Small factories palletise, feed machines and move boxes of up to 20 kg beside people, often in wet or dusty rooms and without fences. They need a six-axis collaborative robot arm that stops when it touches someone, can be hosed down, has nothing outside to snag, and is taught by hand from buttons near the tool. A lamp must show its state.

We are a specialist maker selling through dealers. They install and service the arm with ordinary tools, using our existing control cabinet, which holds the servo amplifiers. The arm stands upright on a pedestal. We supply the pedestal's top plate; the cell builder fixes it to his frame.

| Need | Target or limit |
|---|---|
| Payload | 20 kg, centre of mass up to 50 mm ahead of the tool face and 50 mm beside its axis |
| Reach to wrist centre | 1,700 mm |
| Speed | first two axes at least 70°/s, last two at least 160°/s |
| Turning of base and tool | at least ±180° |
| Repeatability | ±0.1 mm |
| Mass without top plate | at most 170 kg |
| Surroundings | IP67, 0 to 40 °C |
| Safety | ISO 10218-1; contact stop to PL d, category 3 |
| Supply | 200 V three-phase and 24 V, 1.5 kW average |
| Tool face | ISO 9409-1-50-4-M6 |
| Services at the tool | 24 V, Ethernet, two 4 mm air lines at 6 bar |
| Pedestal top | 330 mm square; four M16 on a 250 mm square; two 12 mm dowels 180 mm apart, 135 mm ahead of centre |
| Volume | 800 a year |
| Factory cost of the arm | at most €15,000 |

The designer's answer:

## What 20 kg at full stretch asks

I split the reach into 820 mm of lower arm and 880 mm of forearm. The tool face stands 200 mm beyond the wrist centre, so the load's centre can be 1.95 m from the shoulder.

- Load at J2: 20 × 9.81 × 1.95 = 383 N·m.
- The arm itself: I estimate 30, 21, 16, 7 and 4 kg at 0.41, 0.82, 1.27, 1.70 and 1.83 m, which gives about 677 N·m.

The shoulder must therefore hold about 1,060 N·m, most of it for the arm's own weight. Light links matter more than strong ones.

## Keeping the tool in the plane of the base

A forked lower arm would carry the elbow from both sides. It needs a second bearing and seal at each end, its cross-piece stops the forearm, and a hand can be caught between the cheeks. I hang the lower arm on one side instead. Its centreline bows out to 274 mm from the centre plane, and the elbow brings the forearm axis back, so J1, J4 and J6 can share one plane. The forearm in turn sweeps aside past the wrist, which can then turn right round.

## One hollow drive in four sizes

A servomotor beside its reducer is cheaper to buy. But a 150 mm motor next to a 224 mm reducer flange makes a joint at least 374 mm across; in line, the J2 joint measures 264 mm. I choose strain wave reducers with frameless motors on the same axis. They have almost no backlash, which the repeatability needs, and leave the middle free for cables.

Continuous torque is motor × ratio × 0.7, limited by the reducer. J2 gives 10 × 160 × 0.7 = 1,120 N·m.

| Axis | Holding load, N·m | Continuous / peak, N·m | Speed |
|---|---|---|---|
| J1 | none, vertical axis | 1,120 / 2,392 | 80°/s |
| J2 | 1,060 | 1,120 / 2,392 | 80°/s |
| J3 | 392 | 482 / 882 | 120°/s |
| J4 | under 65 | 118 / 329 | 130°/s |
| J5 | about 55 | 70 / 157 | 180°/s |
| J6 | 10 | 70 / 157 | 180°/s |

At 80°/s and 160:1 the J2 motor turns at 2,133 rpm. Lifting at full stretch and full speed takes 1,060 × 1.40 / 0.7 = 2.1 kW. That is above the average supply, so I go no faster on J1 and J2. The J2 brake holds 20 × 160 = 3,200 N·m, three times the load.

J6 could be smaller, but it repeats J5 and saves a size. J1 to J3 share rotor bearing, encoder and tail cap; J4 to J6 share theirs. Both choices serve the cost limit.

## Feeling a touch through the gears

Motor current costs nothing to read, but with 30 % of the torque lost in the gears it could miss 0.3 × 1,060 / 1.95 = 163 N at the load. That is too blunt beside people. Each joint gets a steel torque sensor between reducer and link, with two separate gauge bridges and two boards, which the cabinet compares.

The J1 sensor takes its own drive's 2,392 N·m as torque and J2's 2,392 N·m as tilt. Its twelve spokes are 6 mm wide, 23 mm deep and 22 mm long. Torque gives about 230 MPa and tilt 120 MPa more, against a yield of at least 500 MPa. The notches at the spoke roots, fatigue and the other sizes are still to be worked out.

## Castings for 800 arms

Milling the turret from a block of 324 × 280 × 263 mm means starting with 64 kg of aluminium. Pressure die casting needs costly tools for seven links and cannot easily form their closed hollows. Sand casting round cores suits this volume and the cost limit, and allows walls of 5 to 8 mm in the moving links. The base wall thickens from 14 mm to about 16 mm toward the foot, from which it is fed.

In the middle of the lower arm, a tube of 158 mm with a 7 mm wall, J2's peak torque gives 2,392,000 / 120,000 = 20 MPa. The openings at its ends, where stress peaks, still need their own sum.

| Pieces | Material | Process |
|---|---|---|
| Base, turret, lower arm, elbow, forearm, wrist, collar, covers | aluminium A356 | sand cast, milled, painted |
| Forearm root, motor housings, seal rings, bands | aluminium 6061-T6 | turned; drilled where screwed |
| Top plate | aluminium 6061-T6 | sawn, milled, painted |
| Torque sensors | steel 42CrMo4 | turned, milled, nickel plated |
| Rotor shafts | steel C45 | turned, seat ground |
| Tool flange | stainless steel 304 | turned, drilled |
| Cable sleeves | stainless steel 304 | sawn tube, ends machined |
| Hatch and floor plates | stainless steel 304 | laser cut |
| Tail caps, cable bushes | acetal | turned, milled |
| Gaskets | nitrile rubber | die cut |

Reducers, motors, brakes, encoders, bearings, lip seals and connectors are bought. The reducers, motors, brakes, encoders and lip seals are flat, wide-bore variants made to order.

## A harness through six turning joints

An outside hose pack is easy to replace, but it snags and is hard to wash. The harness runs through all six joints. It is 26 mm thick at J1 and thins to 16 mm at the wrist. In the large drives a slowly turning steel sleeve with a 46 mm bore keeps it off the fast rotor.

A tie on the drive's side of every joint, shared by J4 and J5, and a strap on each sensor grip the bundle. It twists only between them, so no plug takes the twist. A loop in the base lets the connector plate come 200 mm off its hatch.

## Keeping water out

Each turning gap has a spring-loaded lip seal; covers and plates have gaskets, and fixed flanges O-rings. A membrane vent in the elbow cover evens out pressure as the arm warms and cools.

## Building it and opening it again

1. Build drives and sensors on the bench, and calibrate the sensors warm and cold.
2. Stand the base on a frame that leaves its floor open, fit the J1 drive, and lower the turret on.
3. Add the J2 drive, the lower arm, and the elbow with the forearm. Each sensor's hub screws are reached through the opening of its link.
4. Add the J5 drive, the wrist, the J6 drive and the collar, draw the harness through, tie it and plug it in.
5. Close flange, plates and covers, then bolt the arm to its top plate.

For service, a dealer removes screwed covers and plates to reach the motors' tails, ties and plugs.

## Check against the brief

| Target | Verdict |
|---|---|
| Payload 20 kg | not shown at J2, with only 6 % to spare on estimated masses: the links must be weighed and, if heavier, lightened or the motor enlarged; other joint torques met on the same estimates; tilt on the reducers' bearings to be checked against their ratings and tested |
| Reach 1,700 mm | met: 820 + 880 |
| Speed | met by design: 80°/s and 180°/s; under full load to be tested |
| Turning ±180° | met: ±210° at J1 and J6 |
| Repeatability ±0.1 mm | to be tested |
| Mass 170 kg | met by the design mass of 140 kg; the link estimates, with 33 kg for the base and 38 kg for the turret, add up to 149 kg, so it must be weighed |
| IP67, 0 to 40 °C | to be tested; hosing down also needs a water-jet test (IPX5 or IPX6), and sockets, buttons, lamp and vent rated for it |
| ISO 10218-1, PL d, category 3 | not met: two torque channels in each joint, but only one encoder, and both channels are judged against the pose it gives. Before release each joint needs a second encoder, read separately, whose room, wiring and cost must be worked out; then to be tested with the cabinet |
| Supply | voltages met; 1.5 kW average to be tested, since short lifts take 2.1 kW |
| Tool face | sizes met: 63 mm rim, 31.5 mm recess, four M6 and a 6 mm pin hole on 50 mm; the pin hole's H7 must be added to the tolerances |
| Services at the tool | ports met; air flow to be tested |
| Teaching buttons, lamp | fitted: three buttons on the collar, one green lamp on the wrist cover; the cabinet must tell states apart by steady and flashing light |
| Pedestal top | met: 330 mm plate, 40 mm thick, with 28 mm of M16 thread engaged; it has no holes for the frame, so the cell builder must drill them |
| 800 a year | processes chosen for it |
| €15,000 | not costed, so quotes for all parts must be added up before release; sand casting, shared drive parts and the repeated J5 drive serve it |

These weak spots remain:

- None of the six axes has a fixed stop. The controller limits travel, and it must narrow J2 where the arm would meet the foot. Someone could be crushed there if it fails, so the cabinet's safety circuit must guard the limits of all six axes, which the design doesn't show yet: past a limit it must take the torque off the amplifiers and drop the brakes. It too knows the pose from only one encoder in each joint, and a false reading could still let the arm through. The model still lacks the second encoders.
- The harness's life in twist is unproven; before release a rig must turn it through each joint's full range, as many times as the arm's planned life asks.
- The wrist's tie hole ends close to the reducer's bore, so its depth must be held.

design.py (build123d, millimetres) builds the pieces and their assembly, and ends with product, the parts list, where each made piece names the folder of its shop programs. Its other words: bodies: what moves as one, the first standing still; joins: how the copies of a body hold; joints: a tree, each at 0 in the pose drawn; couples: gears, screws, belts and cables; cables: drawn only; order: each copy with the way it comes from, and how far; show: about six seconds of the product at work; stands: false if it is held, hung or bolted down; mounted: what a wall, door or bench holds; yearly: how many are made in a year; spec: the ratings, loads, sizes and flows of such a product; drives: what moves each axis; tools: tool points with their payload; tolerances: datums, sizes and fits that matter, by piece. Part 1 of 3:

FILE: design.py
"""Six-axis collaborative arm, 20 kg at 1700 mm: cast links on six hollow strain wave drives, each with a torque sensor."""
import math
from collections import defaultdict, namedtuple
from dataclasses import dataclass, replace
from functools import cache

from build123d import *


# ---------------------------------------------------------------- skeleton
SHOULDER_HEIGHT, ARM_LENGTH, FOREARM_LENGTH, FLANGE_REACH = 380, 820, 880, 200
SWING, LEAN, DROOP = -34, 48, 12
TURRET_FOOT, SHOULDER_FACE, ELBOW_FACE, ELBOW_NOSE, WRIST_FACE, COLLAR_TOP = 140, 148, 130, 147, 76, 78  # from where the axes cross to each sensor's link

MOUNT, MOUNT_THICK, MOUNT_CORNER, MOUNT_THREAD = 330, 40, 12, 28  # the top plate of the cell's pedestal
FOOT_BOLT, FOOT_DOWEL, DOWEL_DEPTH = 55, (12, 24), 14
BASE = Pos(0, 0, MOUNT_THICK)
TURRET = BASE * Pos(0, 0, SHOULDER_HEIGHT) * Rot(0, 0, SWING)
ARM = TURRET * Rot(0, LEAN, 0)
ELBOW = ARM * Pos(0, 0, ARM_LENGTH) * Rot(0, DROOP, 0)
FOREARM = ELBOW
WRIST = FOREARM * Pos(FOREARM_LENGTH, 0, 0) * Rot(0, -LEAN - DROOP, 0)
COLLAR = WRIST * Rot(0, 0, -SWING)

# ---------------------------------------------------------------- shop sizes
STOCK, CAST_FILLET = 3, 3  # left on cast faces that are machined; in cored corners
FIT, BOND, PRESS = 0.03, 0.04, 0.06  # off a spigot, off a bonded seat, on a pressed seat
LEAD = 0.5  # lead-in chamfer
BREAK = 0.4  # on cut edges that a hand meets; round the faces of the castings it is milled but not drawn
GAP = 1.5  # between two links
PILOT, PILOT_PLAY = 3, 0.12  # length of a spigot, and its play in a register, which lets the dowel beside it enter
REAM_STOCK, REAM_RUNOUT = 0.2, 1
DOWEL_SLOT = 1  # radial travel of a dowel in the slot of a reducer's flange: the spigot centres, the dowel only clocks
GASKET, SQUEEZED = 1, 0.85  # as cut, and under its cover
CORD, GROOVE = 2, (2.5, 1.55)  # O-rings; width and depth of their grooves
BOARD, SPACER, SPACER_D, BOARD_SCREW = 1.6, 10, 6, 16
BOARD_ENGAGED = BOARD_SCREW - SPACER - BOARD
LUG, LUG_BARREL, EARTH_SCREW = 0.8, 9, {3: 5, 5: 8}  # earth lugs: thickness, height, length of the screw
PITCH = {3: 0.5, 4: 0.7, 5: 0.8, 6: 1, 8: 1.25, 10: 1.5, 12: 1, 16: 2}  # M12 is the fine thread of fittings
CLEAR = {3: 3.4, 4: 4.5, 5: 5.5, 6: 6.6, 8: 9, 10: 11, 16: 18}
EAR, EAR_INSET, EAR_SINK, EAR_SPOT = 14, 10, 5, 16  # ears in the openings, for an earth lug or a harness tie: width, hole from the edge, depth and diameter of the spot face
TIE_BAND, TIE_EYE, TIE_REACH = (4.8, 1.2), 2, 9.5  # harness ties: strap, thickness of the eye, from the bundle to the screw
MARK = (2.5, 7, 1.5)  # zero notches: width, length, depth
COUNTERBORE = {3: 6, 4: 8, 5: 10, 6: 11, 8: 14}
HEADS = {3: (5.5, 2.5), 4: (7, 3), 5: (8.5, 4), 6: (10, 5), 8: (13, 6), 10: (16, 8), 16: (24, 14)}  # ISO 4762: head, key
UP, DOWN = (Align.CENTER, Align.CENTER, Align.MIN), (Align.CENTER, Align.CENTER, Align.MAX)
FLIP = Rot(180, 0, 0)


def cos(angle):
    return math.cos(math.radians(angle))


def sin(angle):
    return math.sin(math.radians(angle))


def frame(origin, z, x):
    return Plane(origin, x_dir=x, z_dir=z).location


def ring(pcd, count, z=0, start=None):
    """Places on a bolt circle, astride the x axis unless a start angle is given."""
    start = 180 / count if start is None else start
    return [Pos(pcd / 2 * cos(start + 360 * k / count), pcd / 2 * sin(start + 360 * k / count), z) for k in range(count)]


# ---------------------------------------------------------------- drives
Bolts = namedtuple("Bolts", "pcd count m length pin", defaults=[0])  # pin: angle of the dowel that clocks the ring; it is as thick as the screws
Washer = namedtuple("Washer", "waves thick width fitted free newtons")


@dataclass(frozen=True)
class Tail:
    """What drives of two sizes share: cable bore, rotor bearing, brake, encoder, tail cap, socket and sensor boards."""
    name: str
    bore: float
    sleeve: tuple  # diameter, wall
    bundle: float  # bore of cable bush and tail cap
    bearing: tuple  # bore, diameter, width
    spring: Washer
    brake: tuple  # diameter, length, N m, name
    reader: tuple  # radial, across, high
    cap: tuple  # diameter, thickness behind the encoder, radius of the mouth
    socket: tuple  # high, wide, long, lead hole
    board: tuple  # bore, diameter
    m: int  # screws of shaft, housing and brake
    long: int
    short: int
    foot: float  # flange of the motor housing
    wall: float

    ledge = property(lambda t: round(t.bearing[1] - 2 * t.spring.width))  # bore behind the wave washer, which centres the brake
    tail_bore = property(lambda t: t.sleeve[0] - 2 * t.sleeve[1] + SLEEVE_SKIM)
    sleeve_seat = property(lambda t: t.sleeve[0] - SLEEVE_SKIM)
    cap_height = property(lambda t: t.reader[2] + 1 + t.cap[1])
    board_pcd = property(lambda t: sum(t.board) / 2)


LARGE = Tail("large", 52, (50, 2), 40, (60, 78, 10), Washer(5, 0.7, 3.3, 2, 3.2, 190), (122, 20, 10, "large"), (14, 30, 9), (112, 3, 6), (14, 36, 30, 8), (50, 80), 5, 20, 16, 8, 7)
HEAVY = replace(LARGE, brake=(150, 20, 20, "heavy"))
SMALL = Tail("small", 29, (27, 1.5), 21, (35, 44, 5), Washer(4, 0.4, 1.8, 1.5, 2.5, 38), (72, 13, 1.5, "small"), (11, 22, 6), (74, 2.5, 3), (11, 28, 28, 5), (26, 49), 3, 16, 10, 5, 2.5)
BRAKE_GRIP, READER_GRIP, CAP_GRIP, SOCKET_GRIP = 9.5, 3, 5, 8  # under the heads of their screws
SOCKET_FLAT, SOCKET_PEG, SOCKET_HOLES, SOCKET_SCREW = 3, 10, (24, 1), 16  # large sockets: depth of the flat on the housing, lead spigot from the middle, pitch and place of the screws; their length
YOKE, STATOR_STOP, WINDING_GAP = 3.5, 1, 2.5  # from the rim of a stack to its end windings; the shoulder that it stands on; from the windings to the housing (IEC 60664-1 asks 1.5)
AIR_GAP, READ_GAP, READER_PEG = 0.6, 0.5, 2
INPUT_SEAL, INPUT_RACE = (3.5, 4, 0.6), (4, 7)  # in the reducer: section of a seal of the input shaft, and how far the shaft spreads its lip; heights between which its bearing lies
SPOKES, GAUGE, GAUGED = 12, (3.5, 0.3, 3.2), (60, 120)  # each of the two channels reads the spoke at its angle and the one opposite
BOARD_SPLIT, BOARD_HOLES, BUS_PLUGS, GAUGE_PLUG = 1, (16, 164), (45, 135), 45  # a sensor board is half a ring: its edge from the axis, and the angles of its screws and plugs
SLEEVE_SKIM, BUSH_SEAT, BUSH_HEIGHT, BUSH_FOOT, BUSH_NOTCH = 0.5, 4, 22, 2.5, SPACER_D + 0.3
STRAP_Z, STRAP_HOLE, STRAP_ANGLE = 15.5, 5.5, 45  # four cross holes in the neck of a cable bush, two of which take the strap that clamps the bundle
CAP_SPIGOT, CAP_PLAY, CAP_TIE = 1.2, 0.3, (48, -45)  # tail cap: its spigot, its play in the sleeve, radius and angle of the screw of its tie
# The spokes carry the tilt of the link as well as its torque. They are deep enough to stay elastic with both at once, at the peaks of the drives.
Flexure = namedtuple("Flexure", "d height web root tip slot spoke")  # the spokes run from radius root to tip, between slots
WELL = 5  # depth of the recess in the hub in which boards and bush stand


@dataclass(frozen=True)
class Size:
    """One size of drive. z = 0 is the seat of the reducer's flange; the output looks up."""
    size: int
    ratio: int
    tail: Tail
    flange: tuple  # diameter, thickness
    body: float
    depth: float
    output: tuple  # diameter, height
    nose: float  # the reducer's hollow input shaft
    nose_bolts: Bolts
    case_bolts: Bolts
    hub_bolts: Bolts
    rim_bolts: Bolts
    stator: tuple  # diameter, stack, end winding, bore
    rotor_bore: float
    housing_pcd: float
    sensor: Flexure
    pad_hole: float  # cored in the link, round the sensor's hub screws
    room: float  # counterbore round the reducer
    seal_width: float

    stack_top = property(lambda s: -s.depth - 4 - s.stator[2])
    stack_end = property(lambda s: s.stack_top - s.stator[1])
    floor = property(lambda s: s.stack_end - s.stator[2] - 1)
    pocket = property(lambda s: s.stack_end - s.stator[2] - WINDING_GAP)
    bearing_top = property(lambda s: s.floor + s.tail.spring.fitted - 0.5)
    back = property(lambda s: s.floor - s.tail.bearing[2] - 3)
    brake_end = property(lambda s: s.back - s.tail.brake[1])
    end = property(lambda s: s.brake_end - s.tail.reader[2])
    cap_back = property(lambda s: s.brake_end - s.tail.cap_height)
    nose_engaged = property(lambda s: 2 * s.nose_bolts.m - 1)
    nose_top = property(lambda s: s.nose_bolts.length - s.nose_engaged - s.depth)
    shell = property(lambda s: s.stator[0] / 2 + s.tail.wall)
    lead_z = property(lambda s: (s.stack_end + s.pocket) / 2)
    web_top = property(lambda s: s.output[1] + s.sensor.web)
    well_z = property(lambda s: s.web_top - WELL)
    well_radius = property(lambda s: s.tail.board_pcd / 2 + SPACER_D / 2 + LEAD)
    link = property(lambda s: s.output[1] + s.sensor.height)
    pilot = property(lambda s: 2 * s.sensor.tip + 5)
    register = property(lambda s: s.body + PILOT_PLAY)  # the reducer's spigot is as sold
    mouth = property(lambda s: s.output[1] - 3)
    seal_z = property(lambda s: s.output[1] + 2)
    seal_top = property(lambda s: s.seal_z + s.seal_width)
    seal_bore = property(lambda s: s.room - 2)
    sleeve_top = property(lambda s: s.well_z - BUSH_SEAT)
    board_z = property(lambda s: s.well_z + SPACER)


S58 = Size(58, 160, HEAVY, flange=(224, 16), body=192, depth=50, output=(156, 36), nose=76, nose_bolts=Bolts(64, 4, 5, 80),
           case_bolts=Bolts(208, 16, 8, 30), hub_bolts=Bolts(112, 12, 10, 40, 15), rim_bolts=Bolts(184, 16, 8, 25),
           stator=(150, 28, 7.5, 116), rotor_bore=98, housing_pcd=176, sensor=Flexure(206, 22, 24, 58, 80, 6, 6), pad_hole=141, room=226, seal_width=10)
S45 = Size(45, 160, LARGE, flange=(195, 16), body=160, depth=44, output=(134, 32), nose=76, nose_bolts=Bolts(64, 4, 5, 70),
           case_bolts=Bolts(180, 12, 8, 30), hub_bolts=Bolts(100, 12, 8, 30, 15), rim_bolts=Bolts(162, 12, 8, 25),
           stator=(115, 25, 6.5, 87), rotor_bore=72, housing_pcd=144, sensor=Flexure(182, 20, 19, 49, 68, 5, 4.5), pad_hole=125, room=198, seal_width=10)
S32 = Size(32, 120, SMALL, flange=(147, 11), body=115, depth=32, output=(97, 25), nose=55, nose_bolts=Bolts(45, 4, 3, 50),
           case_bolts=Bolts(132, 12, 5, 20, 9), hub_bolts=Bolts(72, 12, 5, 25, 15), rim_bolts=Bolts(119, 12, 5, 20),
           stator=(85, 13, 5.5, 63), rotor_bore=51, housing_pcd=104, sensor=Flexure(134, 17, 18, 35, 49, 4, 2.8), pad_hole=91, room=150, seal_width=7)
S25 = Size(25, 100, SMALL, flange=(114, 9), body=90, depth=21, output=(76, 21), nose=44, nose_bolts=Bolts(37, 4, 3, 40),
           case_bolts=Bolts(102, 8, 4, 16), hub_bolts=Bolts(57, 12, 4, 20, 15), rim_bolts=Bolts(91, 8, 4, 16),
           stator=(70, 14, 5, 51), rotor_bore=40, housing_pcd=82, sensor=Flexure(104, 15, 14, 27.5, 38.5, 3, 2.3), pad_hole=72, room=118, seal_width=6)
SIZES = (S58, S45, S32, S25)

# The two rings that show at a joint: diameter and visible width of the seal ring, diameter of the band.
Rings = namedtuple("Rings", "size carrier shown band")
RING_SCREW, RING_ENGAGED = 10, 8  # six M3 under the band hold a seal ring
RINGS = {1: Rings(S58, 244, 8, 244), 2: Rings(S58, 264, 15, 263), 3: Rings(S45, 224, 15, 223), 4: Rings(S32, 178, 5, 180), 5: Rings(S25, 151, 11, 160)}

# Faces that take a torque sensor, each in its link's own frame, looking out of the metal.
TURRET_PAD = frame((0, 0, -TURRET_FOOT), (0, 0, -1), (1, 0, 0))
SHOULDER_PAD = frame((0, -SHOULDER_FACE, 0), (0, 1, 0), (1, 0, 0))
ARM_PAD = frame((0, -ELBOW_FACE, ARM_LENGTH), (0, 1, 0), (1, 0, 0))
ELBOW_PAD = frame((ELBOW_NOSE, 0, 0), (1, 0, 0), (0, 0, 1))
WRIST_PAD = frame((0, -WRIST_FACE, 0), (0, -1, 0), (1, 0, 0))
COLLAR_PAD = Pos(0, 0, -COLLAR_TOP)
# Seats of the reducers; x points to the motor's leads.
BASE_SEAT = Pos(0, 0, SHOULDER_HEIGHT - TURRET_FOOT - S58.link)
TURRET_SEAT = frame((0, S58.link - SHOULDER_FACE, 0), (0, -1, 0), (1, 0, 0))
ELBOW_SEAT = frame((0, S45.link - ELBOW_FACE, 0), (0, -1, 0), (0, 0, 1))
ROOT_SEAT = frame((ELBOW_NOSE + S32.link, 0, 0), (-1, 0, 0), (0, 1, 0))
HUB_SEAT = frame((FOREARM_LENGTH, -WRIST_FACE - S25.link, 0), (0, 1, 0), (1, 0, 0))
WRIST_SEAT = frame((0, 0, S25.link - COLLAR_TOP), (0, 0, -1), (1, 0, 0))
PAD_THICK = {58: 22, 45: 23, 32: 16, 25: 13}
SEAT_THICK = {58: 23, 45: 23, 25: 10}

# ---------------------------------------------------------------- covers
RIM, RIM_THICK, COVER_WALL, COVER_LUG, SPOT_DEPTH, COVER_SCREW = 16, 15, 4.5, 6, 1.6, 16
SCALLOP, SCALLOP_INSET = 22, 3  # recesses for the screws: width, middle from the edge
# A round cover: radius, height, fullness of the crown, screws, their thread, screws in one scallop, first screw's angle.
Dome = namedtuple("Dome", "radius height full count m group start")
TURRET_DOME = Dome(156, 54, 0.72, 12, 5, 3, 15)
ELBOW_DOME = Dome(114, 60, 0.82, 8, 4, 2, -22.5)
WRIST_DOME = Dome(95, 87, 0.98, 8, 4, 2, -22.5)
SHOULDER_DOME = Dome(108, 26, 0.8, 6, 4, 2, 30)
HUB_DOME = Dome(87, 24, 0.8, 6, 4, 2, 30)
TURRET_LID = frame((0, 0, 0), (0, cos(45), sin(45)), (1, 0, 0)) * Pos(0, 0, 40)
ELBOW_BALL, WRIST_BALL = (-6, 0, 0), (0, 7, 4)
ELBOW_LID = frame(ELBOW_BALL, (-cos(45), sin(45), 0), (0, 0, 1)) * Pos(0, 0, 28)
WRIST_LID = frame(WRIST_BALL, (0, cos(52), sin(52)), (1, 0, 0)) * Pos(0, 0, 12)
SHOULDER_LID = frame((0, -326, -12), (0, -cos(8), -sin(8)), (1, 0, 0))
HUB_LID = frame((0, -263, ARM_LENGTH + 6), (0, -cos(20), sin(20)), (1, 0, 0))
OVAL_SLANT = 19
OVAL_LID = frame((414, 42, 0), (sin(OVAL_SLANT), cos(OVAL_SLANT), 0), (cos(OVAL_SLANT), -sin(OVAL_SLANT), 0))
TIP_LID = frame((FOREARM_LENGTH, -178, 0), (0, -1, 0), (1, 0, 0))
# Angles of the ears in each round opening, and of the two in the oval one
EAR_ANGLES = {TURRET_DOME: {"earth": 120}, SHOULDER_DOME: {"tie": 180, "earth": 0}, HUB_DOME: {"tie": 180}, ELBOW_DOME: {"earth": 150}, WRIST_DOME: {"tie": 90, "earth": 0}}
EAR_SINKS = {(WRIST_DOME, "tie"): 1}  # this ear stands on the back of J6's seat, and is left higher so that its hole ends clear of the reducer
OVAL_EARS = {"tie": 70, "earth": -70}
OVAL, OVAL_SCREWS = (108, 60), (24, 71, 109, 156)  # half axes; angles of the screws on one side
OVAL_CROWN = [(-STOCK, 0), (6, 1.5), (12, 8), (16, 22), (18, 42)]  # height, inset
OVAL_ROOM = [(-STOCK - 1, RIM), (11.5, RIM + 7)]
TIP, TIP_SCREWS = (74, 96), (27, 78, 112, 136, 160)  # radius round the wrist axis, stretch toward the elbow
TIP_SCALLOP = (27, 56)  # start and arc of the recess that the first two screws of each side share
TIP_CROWN = [(-STOCK, 74, 96), (9, 71, 90), (18, 66, 78), (28, 56, 44), (35, 42, 22), (38.5, 22, 8), (39.5, 5, 2)]  # height, radius, stretch
TIP_ROOM = [(-STOCK - 1, 57, 90), (8, 55, 76), (20, 50, 44), (29, 39, 24), (34, 20, 8)]
LAMP_SEAT = Pos(0, 4, 111)  # on the cover's flat top, in the wrist's frame
BLANK_SEAT = LAMP_SEAT * Pos(14, 17)
LAMP_D, BLANK_D, LAMP_SPOT, VENT_D, VENT_SPOT = 24, 18, 25, 22, 24
REAR_PLUG = (9, 22)  # of the lamp and the round sockets: diameter, end behind the seat

# ---------------------------------------------------------------- links
# A knuckle: centre and radius of its ball, wall, blend, then the radii at the face and at the centre of its pad neck and its seat neck; zero is the angle of the pad's notch.
Knuckle = namedtuple("Knuckle", "centre radius wall blend pad pad_size pad_neck seat seat_size seat_neck mouth lid dome chin zero", defaults=[None, 0])
# A lip that cups the joint's rings from below: how far its neck hangs down, where it starts under the axis, its slant, its bore, its length and the notch between its halves.
Chin = namedtuple("Chin", "drop start slant bore length notch")
TURRET_FORM = Knuckle((0, 0, 0), 162, 8, 30, TURRET_PAD, S58, (122, 123), TURRET_SEAT, S58, (132, 131), S58.mouth, TURRET_LID, TURRET_DOME)
ELBOW_FORM = Knuckle(ELBOW_BALL, 118, 6, 28, ELBOW_PAD, S32, (90, 89), ELBOW_SEAT, S45, (112, 110), S45.mouth, ELBOW_LID, ELBOW_DOME, zero=-90)
WRIST_FORM = Knuckle(WRIST_BALL, 96, 5, 20, WRIST_PAD, S25, (84, 83), WRIST_SEAT, S25, (70, 71), S25.link - GAP, WRIST_LID, WRIST_DOME, Chin(4, 32, 18, 163, 28, (72, 20)))

ARM_WALL, ARM_BLEND, LID_RELIEF = 7, 40, 7
ARM_ROWS = [(-8, -240, 20, 92, 72), (-34, -252, 90, 89, 78), (-59, -266, 160, 85, 82), (-78, -274, 235, 81, 80), (-94, -273, 350, 79, 79),
            (-93, -265, 460, 79, 79), (-77, -250, 570, 80, 80), (-52, -232, 670, 84, 77), (-25, -212, 750, 88, 68), (-4, -198, 810, 86, 56)]  # centre, half depth, half width
SHOULDER_HUB = [(-100, 0, 0, 132), (-SHOULDER_FACE, 0, 0, 132), (-235, -3, -3, 126), (-326, -12, -8, 109), (-376, -19, -8, 94)]  # y, z, tilt, radius
ELBOW_HUB = [(-85, 0, 0, 112), (-ELBOW_FACE, 0, 0, 112), (-195, 0, 10, 108), (-263, 6, 20, 88), (-296, 18, 20, 66)]

ROOT_END, ROOT_RADII, ROOT_BOLTS = 270, (89, 85), Bolts(132, 12, 6, 25, 15)
ROOT_RECESS, ROOT_SEAT_THICK, ROOT_GRIP, ROOT_HAUNCH = 158, 16, 14, 2  # the root is hollowed between two flanges: diameter, the reducer's flange, the forearm's, chamfer in the corners
ROOT_SPIGOT, ROOT_SEAL, FOREARM_FLANGE, FOREARM_MOUTH = 120, 150, 18, 110
FOREARM_PAD = frame((ROOT_END, 0, 0), (-1, 0, 0), (0, 1, 0))
FOREARM_WALL, FOREARM_BLEND = 6, 12
FOREARM_ROWS = [(ROOT_END - STOCK, 0, 85), (315, -3, 79), (365, -15, 71), (420, -33, 63), (475, -53, 56), (530, -73, 51),
                (585, -94, 48), (640, -114, 46), (695, -130, 45), (750, -141, 44), (800, -147, 42), (860, -150, 36)]  # x, y, radius
OVAL_BOSS = [(25, 0, 107, 59), (0, 0, 109, 61), (-30, -5, 108, 56), (-72, -12, 96, 38)]  # height, shift, half axes
WRIST_HUB = [(-100, 75, 0), (-84, 75, 0), (-62, 75, 14), (-32, 75, 68), (0, 75, 96), (30, 72, 100)]  # height over the tip cover's face, radius, stretch

BASE_SKIN = [(150, 0), (146, 70), (135, 125), (125, 175), (122, 218)]  # radius, height
BASE_ROOM = [(112, 0), (112, 22), (133, 22), (131, 70), (121, 122), (112, 159)]  # the wall thickens toward the foot, from which it is fed
BASE_BACKING = [(127, 106), (113, 126), (113, 160), (127, 160)]  # keeps the wall whole behind each bracket flat
FOOT, FOOT_THICK, FOOT_CORNER, FOOT_PITCH, FOOT_SPOT, DOWEL_PITCH = 300, 24, 22, 250, 32, (270, 180)
FOOT_PAD, FOOT_PAD_PITCH = 16, 170  # two spot faces in the edge of the foot, to set it against stops
RIB_OFFSET, RIB_ROOT, RIB = 26, 120, [(22, 180, 12), (122, 128, 7)]  # height, reach, thickness
FLOOR_D, FLOOR_THICK, FLOOR_SINK, FLOOR_BOLTS, PLATE_ENGAGED = 260, 2, 6, Bolts(242, 16, 4, 10), 7.2
FLOOR_LID = frame((0, 0, FLOOR_SINK), (0, 0, -1), (1, 0, 0))
Hatch = namedtuple("Hatch", "at width height corner thick screw bays")  # bays between screws, across and up
PLUG_HATCH = Hatch(frame((162, 0, 64), (1, 0, 0), (0, 1, 0)), 156, 106, 10, 5, 12, (3, 2))
SIDE_HATCH = Hatch(frame((0, -153, 44), (0, -1, 0), (1, 0, 0)), 104, 76, 22, 3, 10, (1, 1))
NOTCH_R, NOTCH_Z, NOTCH_HOLES, NOTCH_HOLE_Z, NOTCH_ENGAGED, NOTCH_COUNTERSINK = 127, 124, 20, 133, 6, 6.5
NOTCHES = [Rot(0, 0, 90 * k) * frame((NOTCH_R, 0, NOTCH_HOLE_Z), (1, 0, 0), (0, 1, 0)) for k in range(4)]
MAIN_PLUG, MAIN_PLUG_Y, MAIN_PLUG_HOLES, MAIN_PLUG_CUT = (113, 43), -12, (103, 32), (86, 35)  # size 16 B
INLETS, INLET_SOCKET = [(-42, 25), (-22, 25)], (30, 24)
EARTH_STUD, STUD = (4, 29), (8, 14, 9)  # place on the inside of the plate; diameter, length, depth of its blind thread
CELL, HOLDER = (26, 50), (60, 30, 22)  # size C

COLLAR_R, COLLAR_END, COLLAR_FLAT, COLLAR_SCOOP, COLLAR_WALL, PORT_Z = 70, 168, 52, 45, 7, -135
COLLAR_NOSE = frame((0, 0, -COLLAR_END), (0, 0, -1), (1, 0, 0))
SOCKET_PORTS = [frame((1 - COLLAR_FLAT, 0, PORT_Z), (-1, 0, 0), (0, 0, 1)), frame((0, 2 - COLLAR_R, PORT_Z), (0, -1, 0), (0, 0, 1))]
AIR_PITCH, AIR_SPOT = 20, 16  # both fittings stand in one oblong recess
AIR_PORTS = [frame((COLLAR_FLAT - 1, side * AIR_PITCH / 2, PORT_Z), (1, 0, 0), (0, 0, 1)) for side in (-1, 1)]
BUTTON_PITCH, BUTTON_LENGTH, BUTTON_THREAD = 20, 18, 0.75
BUTTON_BOARD, BUTTON_BOARD_HOLES, BUTTON_PLUG, KEY_PITCH = (50, 36), 41, 13, 14
BUTTON_PORTS = [frame((k * BUTTON_PITCH, COLLAR_R - 6, PORT_Z), (0, 1, 0), (1, 0, 0)) for k in (-1, 0, 1)]  # in a row on the far side
FLANGE_D, FLANGE_THICK, FLANGE_SPIGOT, FLANGE_BOLTS, FLANGE_GRIP = 88, 16, 66, Bolts(77, 8, 4, 16), 9
TOOL_RIM, TOOL_RECESS, TOOL_PCD, TOOL_PIN, TOOL_DEPTH, TOOL_THREAD = 63, 31.5, 50, 6, 8, 9  # ISO 9409-1-50-4-M6


# ---------------------------------------------------------------- features
def broken(points):
    """A closed outline of (r, z) points; a third number chamfers that corner, whatever its sign: turned() takes out the negative ones first and rounds those corners itself."""
    points = [p for p, q in zip(points, points[1:] + points[:1]) if p[:2] != q[:2]]
    out = []
    for before, p, after in zip(points[-1:] + points, points, points[1:] + points[:1]):
        if len(p) == 2:
            out.append(p)
        else:
            out += [tuple(a + (b - a) * abs(p[2]) / math.dist(p[:2], q[:2]) for a, b in zip(p[:2], q)) for q in (before, after)]
    return out


def round_corners(points):
    return [p for p in points if len(p) == 3 and p[2] < 0]


def turned(points):
    rounds = round_corners(points)
    with BuildPart() as part:
        with BuildSketch(Plane.XZ) as section:
            with BuildLine():
                Polyline(*broken([p[:2] if p in rounds else p for p in points]), close=True)
            make_face()
            for r, z, radius in rounds:
                fillet(section.vertices().sort_by_distance((r, z))[0], -radius)
        revolve(axis=Axis.Z)
    return part.part


def tube(bore, d, z0, z1):
    return turned([(bore / 2, z0), (d / 2, z0), (d / 2, z1), (bore / 2, z1)])


def sink(places, d, depth, above=0):
    """Flat-bottomed holes, from each place down."""
    with Locations(*[at * Pos(0, 0, above) for at in places]):
        Cylinder(d / 2, depth + above, align=DOWN, mode=Mode.SUBTRACT)


def tap_drill(m, pitch=None):
    return math.ceil(10 * (m - (pitch or PITCH[m])) - 0.01) / 10


def thread_depth(m, engaged):
    return math.ceil(engaged + 1.5 * PITCH[m])


def tap(places, m, engaged):
    """Blind tapped holes for screws that go in so far."""
    depth, core = thread_depth(m, engaged), tap_drill(m) / 2
    end = depth + 2 * PITCH[m]
    hole = turned([(0, 1), (m / 2, 1), (m / 2, -depth), (core, -depth), (core, -end), (0, -end - core * sin(20) / cos(20))])
    with Locations(*places):
        add(hole, mode=Mode.SUBTRACT)


def ream(places, d, depth):
    sink(places, d, depth)
    sink(places, d - REAM_STOCK, depth + REAM_RUNOUT)


def countersink(places, d):
    """Breaks the mouths of holes of this diameter."""
    with Locations(*places):
        Cone(d / 2 - BREAK, d / 2 + BREAK, 2 * BREAK, align=DOWN, mode=Mode.SUBTRACT)


def on(at, places):
    return [at * p for p in places]


def bolt_ring(bolts, z=0, start=None):
    return ring(bolts.pcd, bolts.count, z, start)


def dowel(bolts, z=0):
    return ring(bolts.pcd, 1, z, bolts.pin)[0]


def dowel_hole(bolts, tight):
    """Diameter and depth: a dowel is pressed to the floor of one piece, and slips into the other."""
    return (bolts.m, bolts.m) if tight else (bolts.m + FIT, bolts.m + 1)


def mark(radius, angle=0):
    """The middle of the round floor of a zero notch."""
    return Rot(0, 0, angle) * Pos(radius - MARK[2] + MARK[0] / 2, 0)


def zero_notch(at):
    """With an axis at zero, the notches of its two links take one key."""
    width, length, _ = MARK
    with BuildPart(mode=Mode.PRIVATE) as notch:
        with BuildSketch(Plane(at * Pos(width, 0))):
            SlotCenterToCenter(2 * width, width)
        extrude(amount=-length)
    add(notch.part, mode=Mode.SUBTRACT)


def with_ears(core, ears, thick=RIM_THICK - EAR_SINK):
    """The core of an opening, less the ears that stand in it; the x of each points to the rim."""
    with BuildPart() as hollow:
        add(core)
        for at in ears:
            with BuildSketch(Plane(at * Pos(EAR_INSET, 0, -thick))):
                SlotCenterToCenter(2 * EAR_INSET, EAR)
            extrude(amount=thick + EAR_SINK + STOCK + 2, mode=Mode.SUBTRACT)
    return hollow.part


def machine_ears(ears):
    sink(ears, EAR_SPOT, 0, EAR_SINK + STOCK + 1)
    tap(ears, 5, RIM_THICK - EAR_SINK)


def lid_ears(at, dome):
    return {use: at * Rot(0, 0, angle) * Pos(dome.radius - RIM - EAR_INSET, 0, -EAR_SINKS.get((dome, use), EAR_SINK)) for use, angle in EAR_ANGLES[dome].items()}


def creases(part):
    """Edges in which two curved faces meet."""
    curved = [f.edges() for f in part.faces() if f.geom_type != GeomType.PLANE]
    return [e for e in part.edges() if sum(any(e.is_same(x) for x in edges) for edges in curved) == 2]


def flat_edges(part):
    return ShapeList(dict.fromkeys(part.faces().filter_by(GeomType.PLANE).edges()))


def closed(points):
    return Face(Wire(Edge.make_spline([Vector(p) for p in points], periodic=True, parameters=list(range(len(points) + 1)))))


def lofted(sections):
    with BuildPart() as part:
        loft(sections)
    return part.part


def ellipse(a, b):
    with BuildSketch() as sketch:
        Ellipse(a, b)
    return sketch.face()


def egg_point(radius, stretch, angle):
    return radius * cos(angle) - stretch * sin(angle / 2) ** 6, radius * sin(angle)


def egg(z, radius, stretch):
    return closed([(*egg_point(radius, stretch, a), z) for a in range(0, 360, 30)])


def rim_sink(s):
    return s.rim_bolts.m + 1


def rim_engaged(s):
    return s.rim_bolts.length - (s.sensor.height - 1 - rim_sink(s))


def cored_hole(at, d, depth):
    return at * tube(0, d, -depth, STOCK + 1)


def pad_core(at, s):
    return cored_hole(at, s.pad_hole, PAD_THICK[s.size] + 1)


def lid_core(at, dome):
    """Its ears pass right through it: each ends at the room below, or stands on the metal there."""
    return with_ears(cored_hole(at, 2 * (dome.radius - RIM), RIM_THICK + 0.5), lid_ears(at, dome).values(), RIM_THICK)


def cast(skin, hollows):
    add(skin)
    for hollow in hollows:
        add(hollow, mode=Mode.SUBTRACT)


def groove(at, bore):
    add(at * tube(bore, bore + 2 * GROOVE[0], -GROOVE[1], 1), mode=Mode.SUBTRACT)


def pad_seal(s):
    return s.sensor.d - 6


def machine_pad(at, s, d, zero):
    """Face, register, seal groove, threads and dowel hole for a torque sensor."""
    sink([at], d, 0, STOCK + 1)
    groove(at, pad_seal(s))
    add(at * turned([(0, 1), (s.pilot / 2 + LEAD, 1), (s.pilot / 2 + LEAD, 0), (s.pilot / 2, -LEAD), (s.pilot / 2, -PILOT - 1), (0, -PILOT - 1)]), mode=Mode.SUBTRACT)
    tap(on(at, bolt_ring(s.rim_bolts)), s.rim_bolts.m, rim_engaged(s))
    ream([at * dowel(s.rim_bolts)], *dowel_hole(s.rim_bolts, tight=False))
    zero_notch(at * zero)


def seat_core(at, s, mouth):
    wide, narrow, top, low = s.seal_bore / 2 - STOCK, s.body / 2 - STOCK, mouth + STOCK + 1, -SEAT_THICK[s.size] - 1
    return at * turned([(0, top), (wide, top), (wide, STOCK), (narrow, STOCK), (narrow, low), (0, low)])


def register_end(s):
    return -SEAT_THICK[s.size] - 2 * CAST_FILLET


def ring_screws(s, z=0):
    return ring(s.room + 10, 6, z)


def seat_holes(at, s):
    tap(on(at, bolt_ring(s.case_bolts)), s.case_bolts.m, s.case_bolts.length - s.flange[1])
    ream([at * dowel(s.case_bolts)], *dowel_hole(s.case_bolts, tight=True))


def machine_seat(at, s, mouth, room, d, zero):
    """End face, counterbore, register and holes for a reducer and for its seal ring."""
    face, low, ringed = at * Pos(0, 0, mouth), register_end(s), room == s.room
    edge = mouth - GROOVE[1] * ringed
    sink([face], d + 12, 0, STOCK + 1)
    add(at * turned([(0, mouth + 1), (room / 2 + LEAD, mouth + 1), (room / 2 + LEAD, edge), (room / 2, edge - LEAD), (room / 2, 0),
                     (s.register / 2, 0, LEAD), (s.register / 2, low), (0, low)]), mode=Mode.SUBTRACT)
    seat_holes(at, s)
    if ringed:
        groove(face, room)
        tap(on(face, ring_screws(s)), 3, RING_ENGAGED)
    zero_notch(face * zero)


COVER_ENGAGED = COVER_SCREW - COVER_LUG - SQUEEZED


def dome_screws(dome):
    return ring(2 * dome.radius - RIM, dome.count, start=dome.start)


def oval_screws():
    return [Pos((OVAL[0] - RIM / 2) * cos(a), side * (OVAL[1] - RIM / 2) * sin(a)) for side in (1, -1) for a in OVAL_SCREWS]


def tip_screws():
    return [Pos(*egg_point(TIP[0] - RIM / 2, TIP[1], side * a)) for side in (1, -1) for a in TIP_SCREWS]


def hatch_screws(hatch):
    inset = hatch.corner - (hatch.corner - RIM / 2 + 1) * cos(45)
    width, height = hatch.width - 2 * inset, hatch.height - 2 * inset
    across, up = [[span * (k / bays - 0.5) for k in range(1, bays)] for span, bays in zip((width, height), hatch.bays)]
    return (corners(width, height) + [Pos(x, side * (hatch.height - RIM + 2) / 2) for side in (-1, 1) for x in across]
            + [Pos(side * (hatch.width - RIM + 2) / 2, y) for side in (-1, 1) for y in up])


def corners(x, y, z=0):
    return [Pos(i * x / 2, j * y / 2, z) for i in (-1, 1) for j in (-1, 1)]


def pair(pitch, z=0):
    return [Pos(i * pitch / 2, 0, z) for i in (-1, 1)]


def foot_dowels():
    return [frame((-DOWEL_PITCH[0] / 2, j * DOWEL_PITCH[1] / 2, 0), (0, 0, -1), (1, 0, 0)) for j in (-1, 1)]


def bracket_holes():
    return [at * p for at in NOTCHES for p in pair(NOTCH_HOLES)]


def foot_pads():
    return on(frame((0, 2 - FOOT / 2, FOOT_THICK / 2), (0, -1, 0), (1, 0, 0)), pair(FOOT_PAD_PITCH))


# ---------------------------------------------------------------- base
BASE_EAR, BASE_ZERO = PLUG_HATCH.at * Pos(PLUG_HATCH.width / 2 - RIM - EAR_INSET, 14, -EAR_SINK), mark(BASE_SKIN[-1][0], 180)


@cache
def base_skin():
    with BuildPart() as skin:
        with BuildSketch(Plane.XZ):
            with BuildLine():
                Spline(*BASE_SKIN, tangents=[(-sin(2), cos(2))] * 2)
                Polyline(BASE_SKIN[-1], (0, BASE_SKIN[-1][1]), (0, 0), BASE_SKIN[0])
            make_face()
        revolve(axis=Axis.Z)
        with Locations(*[at * Pos(0, NOTCH_Z - NOTCH_HOLE_Z) * Rot(-2, 0, 0) for at in NOTCHES]):  # flats for the user's brackets
            Box(120, 70, 20, align=(Align.CENTER, Align.MIN, Align.MIN), mode=Mode.SUBTRACT)
        with BuildSketch(Plane.XY.offset(-STOCK)):
            RectangleRounded(FOOT + 2, FOOT + 2, FOOT_CORNER)
        extrude(amount=FOOT_THICK + STOCK + 2, taper=2)
        for hatch in (PLUG_HATCH, SIDE_HATCH):
            low, high, wide = -hatch.at.position.Z - STOCK, hatch.height / 2 + 2, hatch.width / 2 + 2
            with BuildSketch(Plane(hatch.at).offset(STOCK)) as boss:
                Polygon((-wide - 3, low), (wide + 3, low), (wide, high), (-wide, high), align=None)
                fillet(boss.vertices().group_by(Axis.Y)[-1], hatch.corner + 2)
            extrude(amount=-70)
        rib = lofted([Pos((RIB_ROOT + reach) / 2, 0, z) * Face.make_rect(reach - RIB_ROOT, thick) for z, reach, thick in RIB])
        with PolarLocations(0, 4, 45), Locations((0, -RIB_OFFSET), (0, RIB_OFFSET)):
            add(rib)
    return skin.part


def hatch_core(hatch):
    with BuildPart() as window:
        with BuildSketch(Plane(hatch.at).offset(STOCK)):
            RectangleRounded(hatch.width - 2 * RIM, hatch.height - 2 * RIM - 2, 8)
        extrude(amount=-60)
    return window.part


def base_room():
    with BuildPart() as room:
        add(turned([(0, -STOCK - 1), (BASE_ROOM[0][0], -STOCK - 1), *BASE_ROOM[1:], (0, BASE_ROOM[-1][1])]))
        fillet(room.edges().filter_by(GeomType.CIRCLE).filter_by_position(Axis.Z, 0, BASE_ROOM[-2][1] + 1), 2 * CAST_FILLET)
        for at in NOTCHES:
            with BuildSketch(Plane((0, 0, 0), x_dir=Plane(at).z_dir, z_dir=-Plane(at).x_dir)):
                Polygon(*BASE_BACKING, align=None)
            extrude(amount=NOTCH_R, both=True, mode=Mode.SUBTRACT)
    return room.part


def base_hollows():
    return [base_room(), seat_core(BASE_SEAT, S58, S58.mouth), with_ears(hatch_core(PLUG_HATCH), [BASE_EAR]), hatch_core(SIDE_HATCH)]


def make_base():
    with BuildPart() as base:
        cast(base_skin(), base_hollows())
        split(bisect_by=Plane.XY)
        machine_seat(BASE_SEAT, S58, S58.mouth, S58.room, 2 * BASE_SKIN[-1][0], BASE_ZERO)
        sink([FLOOR_LID], FLOOR_D + 2, 0, FLOOR_SINK)
        tap(on(FLOOR_LID, bolt_ring(FLOOR_BOLTS)), 4, PLATE_ENGAGED)
        for hatch in (PLUG_HATCH, SIDE_HATCH):
            split(bisect_by=Plane(hatch.at), keep=Keep.BOTTOM)
            tap(on(hatch.at, hatch_screws(hatch)), 4, PLATE_ENGAGED)
        machine_ears([BASE_EAR])
        sink(corners(FOOT_PITCH, FOOT_PITCH, FOOT_THICK), FOOT_SPOT, 0, 3)
        sink(corners(FOOT_PITCH, FOOT_PITCH, FOOT_THICK), CLEAR[16], FOOT_THICK)
        sink(foot_pads(), FOOT_PAD, 0, 2 * STOCK)
        ream(foot_dowels(), FOOT_DOWEL[0] + FIT, DOWEL_DEPTH)
        tap(bracket_holes(), 5, NOTCH_ENGAGED)
        countersink(bracket_holes(), NOTCH_COUNTERSINK - 2 * BREAK)
    return base.part


def make_mounting_plate():
    with BuildPart() as plate:
        with BuildSketch():
            RectangleRounded(MOUNT, MOUNT, MOUNT_CORNER)
        extrude(amount=-MOUNT_THICK)
        chamfer(plate.faces().filter_by(Plane.XY).edges(), BREAK)
        tap(corners(FOOT_PITCH, FOOT_PITCH), 16, MOUNT_THREAD)
        ream([Pos(at.position) for at in foot_dowels()], FOOT_DOWEL[0], DOWEL_DEPTH)
    return plate.part


def make_hatch_gasket(hatch):
    with BuildPart() as gasket:
        with BuildSketch():
            RectangleRounded(hatch.width, hatch.height, hatch.corner)
            RectangleRounded(hatch.width - 2 * RIM, hatch.height - 2 * RIM, 8, mode=Mode.SUBTRACT)
        extrude(amount=GASKET)
        sink(hatch_screws(hatch), CLEAR[4], 0, GASKET)
    return gasket.part


def panel_threads():
    socket = on(Pos(0, MAIN_PLUG_Y), corners(*MAIN_PLUG_HOLES))
    return [(at, 4) for at in socket] + [(Pos(*p), 5) for p in INLETS] + [(Pos(*INLET_SOCKET), 12)]


def make_connector_plate():
    hatch = PLUG_HATCH
    with BuildPart() as plate:
        with BuildSketch():
            RectangleRounded(hatch.width, hatch.height, hatch.corner)
            with Locations((0, MAIN_PLUG_Y)):
                RectangleRounded(*MAIN_PLUG_CUT, 3, mode=Mode.SUBTRACT)
        extrude(amount=hatch.thick)
        sink(hatch_screws(hatch), CLEAR[4], 0, hatch.thick)
        for at, m in panel_threads():
            sink([at], m, 0, hatch.thick)
    return plate.part


def make_side_plate():
    hatch = SIDE_HATCH
    with BuildPart() as plate:
        with BuildSketch():
            RectangleRounded(hatch.width, hatch.height, hatch.corner)
        extrude(amount=hatch.thick)
        sink(hatch_screws(hatch), CLEAR[4], 0, hatch.thick)
    return plate.part


def make_floor_plate():
    with BuildPart() as plate:
        Cylinder(FLOOR_D / 2, FLOOR_THICK, align=UP)
        sink(bolt_ring(FLOOR_BOLTS), CLEAR[4], 0, FLOOR_THICK)
    return plate.part


def make_floor_gasket():
    with BuildPart() as gasket:
        add(tube(FLOOR_D - 2 * RIM - 4, FLOOR_D, 0, GASKET))
        sink(bolt_ring(FLOOR_BOLTS), CLEAR[4], 0, GASKET)
    return gasket.part


# ---------------------------------------------------------------- turret, elbow and wrist
def ball_and_necks(k, wall):
    with BuildPart() as form:
        with Locations(Location(k.centre, k.lid.orientation) * Rot(0, 0, 90)):
            Sphere(k.radius - wall)
        for face, (outer, inner), drop in ((k.pad, k.pad_neck, k.chin.drop if k.chin else 0), (k.seat * Pos(0, 0, k.mouth), k.seat_neck, 0)):
            axis, toward = Plane(face).z_dir, Plane(k.lid).z_dir
            with Locations(frame((0, 0, -drop), axis, toward - axis * toward.dot(axis))):
                Cone(inner - wall, 1.5 * outer - 0.5 * inner - wall, 1.5 * face.position.length, align=UP)
        fillet(creases(form.part), k.blend + wall)
    return form.part


def open_faces(k):
    return ([] if k.chin else [k.pad]) + [k.seat * Pos(0, 0, k.mouth), k.lid]


def before_chin(k, side):
    """The air in front of the pad's stock and the slant of the lip, with draft to one side."""
    with BuildPart() as air:
        with Locations(k.pad * Pos(0, 0, STOCK)):
            Box(3 * k.radius, 3 * k.radius, k.radius, align=UP)
        split(bisect_by=Plane(k.pad * Pos(0, -k.chin.start, STOCK + 3.5) * Rot(-k.chin.slant, 1.5 * side, 0)))
    return air.part


@cache
def knuckle_skin(k):
    with BuildPart() as skin:
        add(ball_and_necks(k, 0))
        for face in open_faces(k):
            split(bisect_by=Plane(face).offset(STOCK), keep=Keep.BOTTOM)
        if k.chin:
            for side in (-1, 1):
                add(before_chin(k, side), mode=Mode.SUBTRACT)
    return skin.part


def knuckle_room(k):
    with BuildPart() as room:
        add(ball_and_necks(k, k.wall))
        for face, thick in ((k.pad, PAD_THICK[k.pad_size.size]), (k.seat, SEAT_THICK[k.seat_size.size]), (k.lid, RIM_THICK)):
            split(bisect_by=Plane(face).offset(-thick), keep=Keep.BOTTOM)
        fillet(flat_edges(room.part), CAST_FILLET)
    return room.part


def knuckle_hollows(k):
    return [knuckle_room(k), pad_core(k.pad, k.pad_size), seat_core(k.seat, k.seat_size, k.mouth), lid_core(k.lid, k.dome)]


def knuckle_counterbore(k):
    return k.seat_size.room if k.mouth == k.seat_size.mouth else k.seat_size.seal_bore  # the wrist holds its seal itself


def make_knuckle(k):
    with BuildPart() as housing:
        cast(knuckle_skin(k), knuckle_hollows(k))
        for face in open_faces(k):
            split(bisect_by=Plane(face), keep=Keep.BOTTOM)
        if k.chin:
            sink([k.pad], k.chin.bore, 0, k.chin.length)
            with Locations(k.pad * Pos(0, k.radius - k.chin.start)):
                Box(2 * k.radius, 2 * k.radius, k.chin.length, align=UP, mode=Mode.SUBTRACT)
            with BuildSketch(Plane(k.pad * Pos(0, GAP - COLLAR_TOP))):
                SlotOverall(*k.chin.notch)
            extrude(amount=k.chin.length, mode=Mode.SUBTRACT)
        machine_pad(k.pad, k.pad_size, k.pad_size.sensor.d, mark(k.pad_neck[0], k.zero))
        machine_seat(k.seat, k.seat_size, k.mouth, knuckle_counterbore(k), 2 * k.seat_neck[0], mark(k.seat_neck[0]))
        tap(on(k.lid, dome_screws(k.dome)), k.dome.m, COVER_ENGAGED)
        machine_ears(lid_ears(k.lid, k.dome).values())
    return housing.part


def make_turret():
    return make_knuckle(TURRET_FORM)


def make_elbow_housing():
    return make_knuckle(ELBOW_FORM)


def make_wrist_housing():
    return make_knuckle(WRIST_FORM)


# ---------------------------------------------------------------- lower arm
ARM_ENDS = [(SHOULDER_PAD, S58, SHOULDER_LID, SHOULDER_DOME, SHOULDER_HUB), (ARM_PAD, S45, HUB_LID, HUB_DOME, ELBOW_HUB)]
ARM_ZEROS = {S58: mark(SHOULDER_HUB[0][3]), S45: mark(ELBOW_HUB[0][3], -90)}


def arm_form(wall):
    centres = [Vector(row[:3]) for row in ARM_ROWS]
    ways = [b - a for a, b in zip(centres[:1] + centres, centres[1:] + centres[-1:])]
    bow = lofted([frame(c, way, Vector(0, 1, 0).cross(way)) * ellipse(row[3] - wall, row[4] - wall) for c, way, row in zip(centres, ways, ARM_ROWS)])
    with BuildPart() as form:
        add(bow)
        for rows, height, away in ((SHOULDER_HUB, 0, -1), (ELBOW_HUB, ARM_LENGTH, 1)):
            add(lofted([frame((0, y, height + z), (0, -cos(tilt), sin(tilt)), (0, away * sin(tilt), away * cos(tilt))) * Face(Wire.make_circle(r - wall)) for y, z, tilt, r in rows]))
        fillet(creases(form.part), ARM_BLEND + wall)
    return form.part


@cache
def lower_arm_skin():
    with BuildPart() as skin:
        add(arm_form(0))
        for pad, s, lid, dome, rows in ARM_ENDS:
            sink([pad * Pos(0, 0, STOCK)], 2 * rows[0][3] + 60, 0, 70)
            with Locations(lid * Pos(0, 0, STOCK)):
                Cone(dome.radius + LID_RELIEF - 1, dome.radius + 305, 70, align=UP, mode=Mode.SUBTRACT)
    return skin.part


def lower_arm_room():
    with BuildPart() as room:
        add(arm_form(ARM_WALL))
        for pad, s, lid, dome, rows in ARM_ENDS:
            sink([pad], 2 * rows[0][3] + 60, PAD_THICK[s.size], 70)
            with Locations(lid * Pos(0, 0, -RIM_THICK)):
                Cone(dome.radius, dome.radius + 300, 90, align=UP, mode=Mode.SUBTRACT)
        fillet(room.faces().filter_by(Plane.XZ).edges(), CAST_FILLET)
    return room.part


def lower_arm_hollows():
    return [lower_arm_room(), *[core for pad, s, lid, dome, _ in ARM_ENDS for core in (pad_core(pad, s), lid_core(lid, dome))]]


def make_lower_arm():
    with BuildPart() as arm:
        cast(lower_arm_skin(), lower_arm_hollows())
        for pad, s, lid, dome, rows in ARM_ENDS:
            machine_pad(pad, s, 2 * rows[0][3] + 12, ARM_ZEROS[s])
            sink([lid], 2 * (dome.radius + LID_RELIEF), 0, STOCK + 1)
            tap(on(lid, dome_screws(dome)), dome.m, COVER_ENGAGED)
            machine_ears(lid_ears(lid, dome).values())
    return arm.part


# ---------------------------------------------------------------- forearm
def root_profile():
    s, end = S32, ROOT_SEAT.position.X - ROOT_END
    spigot, recess = (ROOT_SPIGOT - PILOT_PLAY) / 2, ROOT_RECESS / 2
    return [(s.register / 2, end - PILOT), (spigot, end - PILOT, LEAD), (spigot, end), (ROOT_RADII[1], end, LEAD), (ROOT_RADII[0], 0), (ROOT_RADII[0], s.mouth, LEAD),
            (s.room / 2 + GROOVE[0], s.mouth, 0.2), (s.room / 2 + GROOVE[0], s.mouth - GROOVE[1]), (s.room / 2, s.mouth - GROOVE[1], LEAD), (s.room / 2, 0), (s.register / 2, 0, LEAD),
            (s.register / 2, -ROOT_SEAT_THICK, LEAD), (recess, -ROOT_SEAT_THICK, ROOT_HAUNCH), (recess, -ROOT_SINK, ROOT_HAUNCH), (s.register / 2, -ROOT_SINK, LEAD)]


ROOT_SINK = ROOT_END - ROOT_SEAT.position.X - ROOT_GRIP
ROOT_BACK = frame((0, 0, -ROOT_SINK - ROOT_GRIP), (0, 0, -1), (1, 0, 0))
ROOT_ZERO, HUB_ZERO = mark(ROOT_RADII[0]), mark(WRIST_HUB[0][1], -90)


def make_forearm_root():
    with BuildPart() as root:
        add(turned(root_profile()))
        seat_holes(Location(), S32)
        tap(ring_screws(S32, S32.mouth), 3, RING_ENGAGED)
        zero_notch(Pos(0, 0, S32.mouth) * ROOT_ZERO)
        ream([dowel(ROOT_BOLTS, ROOT_BACK.position.Z) * FLIP], *dowel_hole(ROOT_BOLTS, tight=False))
        sink(bolt_ring(ROOT_BOLTS, start=0), COUNTERBORE[ROOT_BOLTS.m], ROOT_SEAT_THICK)  # ways for the screws and their driver
        sink(bolt_ring(ROOT_BOLTS, -ROOT_SINK, 0), CLEAR[ROOT_BOLTS.m], ROOT_GRIP)
    return root.part


def forearm_tube(wall):
    return lofted([frame((x, y, 0), (1, 0, 0), (0, 0, -1)) * Face(Wire.make_circle(r - wall)) for x, y, r in FOREARM_ROWS])


@cache
def forearm_skin():
    with BuildPart() as skin:
        add(forearm_tube(0))
        add(lofted([TIP_LID * egg(*row) for row in WRIST_HUB]))
        add(lofted([OVAL_LID * Pos(x, 0, z) * ellipse(a, b) for z, x, a, b in OVAL_BOSS]))
        fillet(creases(skin.part), FOREARM_BLEND)
        split(bisect_by=Plane(TIP_LID).offset(STOCK), keep=Keep.BOTTOM)
        sink([OVAL_LID * Pos(0, 0, STOCK)], 2 * OVAL[0] + 50, 0, 40)
        sink([HUB_SEAT * Pos(0, 0, S25.mouth + STOCK)], 2 * TIP[0] + 40, 0, 40)
    return skin.part


def forearm_room():
    with BuildPart() as room:
        add(forearm_tube(FOREARM_WALL))
        add(lofted([TIP_LID * egg(z, radius - FOREARM_WALL, 0.88 * stretch) for z, radius, stretch in WRIST_HUB]))
        split(bisect_by=Plane(FOREARM_PAD).offset(-FOREARM_FLANGE), keep=Keep.BOTTOM)
        split(bisect_by=Plane(TIP_LID).offset(-RIM_THICK), keep=Keep.BOTTOM)
        sink([OVAL_LID], 2 * OVAL[0] + 80, RIM_THICK, 40)
        sink([HUB_SEAT], 2 * TIP[0] + 24, SEAT_THICK[25], 60)
        fillet(room.faces().filter_by(Plane.YZ).edges(), CAST_FILLET)
    return room.part


def oval_window():
    return ellipse(OVAL[0] - RIM, OVAL[1] - RIM)


def tip_window():
    return egg(0, TIP[0] - RIM, TIP[1] - 6)


def oval_ears():
    a, b = OVAL[0] - RIM, OVAL[1] - RIM
    return {use: OVAL_LID * frame((a * cos(t), b * sin(t), -EAR_SINK), (0, 0, 1), (b * cos(t), a * sin(t), 0)) * Pos(-EAR_INSET, 0) for use, t in OVAL_EARS.items()}


def forearm_hollows():
    oval, tip = [lid * Pos(0, 0, -depth) * Solid.extrude(window, (0, 0, depth + STOCK + 1)) for lid, window, depth in ((OVAL_LID, oval_window(), 50), (TIP_LID, tip_window(), RIM_THICK + 0.5))]
    return [forearm_room(), cored_hole(FOREARM_PAD, FOREARM_MOUTH, FOREARM_FLANGE + 1), seat_core(HUB_SEAT, S25, S25.mouth), with_ears(oval, oval_ears().values()), tip]

def make_forearm():
    with BuildPart() as forearm:
        cast(forearm_skin(), forearm_hollows())
        split(bisect_by=Plane(FOREARM_PAD), keep=Keep.BOTTOM)
        sink([FOREARM_PAD], ROOT_SPIGOT, PILOT + 1)
        groove(FOREARM_PAD, ROOT_SEAL)
        tap(on(FOREARM_PAD, bolt_ring(ROOT_BOLTS, start=0)), ROOT_BOLTS.m, ROOT_BOLTS.length - ROOT_GRIP)
        ream([FOREARM_PAD * dowel(ROOT_BOLTS)], *dowel_hole(ROOT_BOLTS, tight=True))
        machine_seat(HUB_SEAT, S25, S25.mouth, S25.room, 2 * TIP[0], HUB_ZERO)
        split(bisect_by=Plane(TIP_LID), keep=Keep.BOTTOM)
        sink([OVAL_LID], 2 * OVAL[0] + 30, 0, STOCK + 1)
        tap(on(TIP_LID, tip_screws()) + on(OVAL_LID, oval_screws()), 4, COVER_ENGAGED)
        machine_ears(oval_ears().values())
    return forearm.part


# ---------------------------------------------------------------- collar and flange
def collar_form(wall, top, end):
    with BuildPart() as form:
        with Locations((0, 0, -top)):
            Cylinder(COLLAR_R - wall, end - top, align=DOWN)
        with BuildSketch(Plane.XZ):
            with Locations(*[(side * (COLLAR_FLAT + 50), -COLLAR_END) for side in (-1, 1)]):
                RectangleRounded(100 + 2 * wall, 186 + 2 * wall, COLLAR_SCOOP + wall)
        extrude(amount=COLLAR_R, both=True, mode=Mode.SUBTRACT)
        fillet(form.faces().sort_by(Axis.Z)[0].edges(), 4 if wall else 12)
    return form.part


@cache
def collar_skin():
    return collar_form(0, COLLAR_TOP - STOCK, COLLAR_END + STOCK)


def collar_hollows():
    room = collar_form(COLLAR_WALL, COLLAR_TOP + PAD_THICK[25], COLLAR_END - PAD_THICK[25]).split(Plane(BUTTON_PORTS[0]).offset(-COLLAR_WALL), Keep.BOTTOM)
    return [room.fillet(CAST_FILLET, flat_edges(room)), pad_core(COLLAR_PAD, S25), cored_hole(COLLAR_NOSE, FLANGE_SPIGOT - 2 * STOCK, PAD_THICK[25] + 1)]


COLLAR_PORTS = [(SOCKET_PORTS[:1], 12, PITCH[12], 20), (SOCKET_PORTS[1:], 12, PITCH[12], 20), (AIR_PORTS, 5, PITCH[5], AIR_SPOT), (BUTTON_PORTS, 12, BUTTON_THREAD, 16)]  # places, thread, pitch, spot face


def make_collar():
    with BuildPart() as collar:
        cast(collar_skin(), collar_hollows())
        machine_pad(COLLAR_PAD, S25, 2 * COLLAR_R + 12, mark(COLLAR_R))
        split(bisect_by=Plane(COLLAR_NOSE), keep=Keep.BOTTOM)
        sink([COLLAR_NOSE], FLANGE_SPIGOT, PAD_THICK[25] + 1)
        groove(COLLAR_NOSE, FLANGE_SPIGOT)
        tap(on(COLLAR_NOSE, bolt_ring(FLANGE_BOLTS)), FLANGE_BOLTS.m, FLANGE_BOLTS.length - FLANGE_GRIP)
        ream([COLLAR_NOSE * dowel(FLANGE_BOLTS)], *dowel_hole(FLANGE_BOLTS, tight=False))
        with Locations(AIR_PORTS[0] * Pos(0, -AIR_PITCH / 2)):
            Box(AIR_SPOT, AIR_PITCH, 8, align=UP, mode=Mode.SUBTRACT)
        for ports, m, _, spot in COLLAR_PORTS:
            sink(ports, spot, 0, 8)
            sink(ports, m, COLLAR_WALL + 2)
    return collar.part


def tool_flange_profile():
    spigot, top = (FLANGE_SPIGOT - FIT) / 2, FLANGE_REACH - COLLAR_END
    return [(0, -PILOT), (spigot, -PILOT, LEAD), (spigot, 0), (FLANGE_D / 2, 0, LEAD), (FLANGE_D / 2, FLANGE_THICK, LEAD), (TOOL_RIM / 2, FLANGE_THICK), (TOOL_RIM / 2, top, 1), (0, top)]


FLANGE_BACK = frame((0, 0, -PILOT), (0, 0, -1), (1, 0, 0))


def flange_mouths():
    """Places and diameter of the holes that open toward the tool."""
    top = FLANGE_REACH - COLLAR_END
    return [([Pos(0, 0, top)], TOOL_RECESS), ([Pos(TOOL_PCD / 2, 0, top)], TOOL_PIN), (ring(TOOL_PCD, 4, top), 6), (bolt_ring(FLANGE_BOLTS, FLANGE_THICK), COUNTERBORE[4])]


def make_tool_flange():
    top = FLANGE_REACH - COLLAR_END
    with BuildPart() as flange:
        add(turned(tool_flange_profile()))
        sink([Pos(0, 0, top)], TOOL_RECESS, TOOL_DEPTH)
        ream([Pos(TOOL_PCD / 2, 0, top)], TOOL_PIN, TOOL_DEPTH)
        tap(ring(TOOL_PCD, 4, top), 6, TOOL_THREAD)
        sink(bolt_ring(FLANGE_BOLTS, FLANGE_GRIP), COUNTERBORE[4], 0, FLANGE_THICK)
        sink(bolt_ring(FLANGE_BOLTS, FLANGE_GRIP), CLEAR[4], FLANGE_GRIP)
        for places, d in flange_mouths():
            countersink(places, d)
        ream([dowel(FLANGE_BOLTS) * FLIP], *dowel_hole(FLANGE_BOLTS, tight=True))
        tap(on(FLANGE_BACK, pair(BUTTON_BOARD_HOLES)), 3, BOARD_ENGAGED)
    return flange.part


# ---------------------------------------------------------------- covers and gaskets
def crown(radius, height, full, skirt):
    with BuildPart() as part:
        with BuildSketch(Plane.XZ):
            with BuildLine():
                Polyline((0, height), (0, -skirt), (radius, -skirt))
                Bezier((radius, -skirt), (radius - 3, full * height), (0.9 * full * radius, height), (0, height))
            make_face()
        revolve(axis=Axis.Z)
    return part.part


def recess_along(points, height):
    """The recess in a cover's shoulder in which a group of screws stands, along the arc through three points."""
    sections = []
    for z, grow in ((COVER_LUG + SPOT_DEPTH, 0), (height + 2, height * sin(3))):
        with BuildSketch(Plane.XY.offset(z)) as section:
            with BuildLine(mode=Mode.PRIVATE):
                way = ThreePointArc(*points)
            SlotArc(way, SCALLOP + 2 * grow)
        sections.append(section.sketch.face())
    return lofted(sections)


def scallop(radius, height, arc):
    return recess_along([((radius - SCALLOP_INSET) * cos(a), (radius - SCALLOP_INSET) * sin(a)) for a in (0, arc / 2, arc)], height)


def dome_room(dome, ports):
    with BuildPart() as room:
        add(crown(dome.radius - COVER_WALL, dome.height - COVER_WALL, dome.full, STOCK + 2))
        with Locations((0, 0, -STOCK - 1)):
            Cone(dome.radius - RIM - 2, dome.radius - RIM - 2 - (dome.height + 4) * sin(4), dome.height + 4, align=UP, mode=Mode.INTERSECT)
        fillet(creases(room.part), 2 * CAST_FILLET)
        if ports:  # metal for their threads
            split(bisect_by=Plane(ports[0]).offset(-6), keep=Keep.BOTTOM)
    return room.part


def dome_skin(dome, ports):
    with BuildPart() as skin:
        add(crown(dome.radius, dome.height, dome.full, STOCK))
        recess = scallop(dome.radius, dome.height, (dome.group - 1) * 360 / dome.count)
        with PolarLocations(0, dome.count // dome.group, dome.start):
            add(recess, mode=Mode.SUBTRACT)
        if ports:
            split(bisect_by=Plane(ports[0]).offset(SPOT_DEPTH), keep=Keep.BOTTOM)
    return skin.part


def machine_cover(screws, m):
    split(bisect_by=Plane.XY)
    sink(on(Pos(0, 0, COVER_LUG), screws), COUNTERBORE[m], 0, 3)
    sink(screws, CLEAR[m], 0, COVER_LUG)


def make_round_cover(dome, ports=(), spot=0):
    with BuildPart() as cover:
        cast(dome_skin(dome, ports), [dome_room(dome, ports)])
        machine_cover(dome_screws(dome), dome.m)
        if ports:
            sink(ports, spot, 0, 16)
            sink(ports, 12, 14)
    return cover.part


VENT_PORT = Pos(0, 0, ELBOW_DOME.height - 1)
WRIST_PORTS = on((WRIST_LID * Pos(0, 0, SQUEEZED)).inverse(), [LAMP_SEAT, BLANK_SEAT])


def make_elbow_cover():
    return make_round_cover(ELBOW_DOME, [VENT_PORT], VENT_SPOT)


def make_wrist_cover():
    return make_round_cover(WRIST_DOME, WRIST_PORTS, LAMP_SPOT)
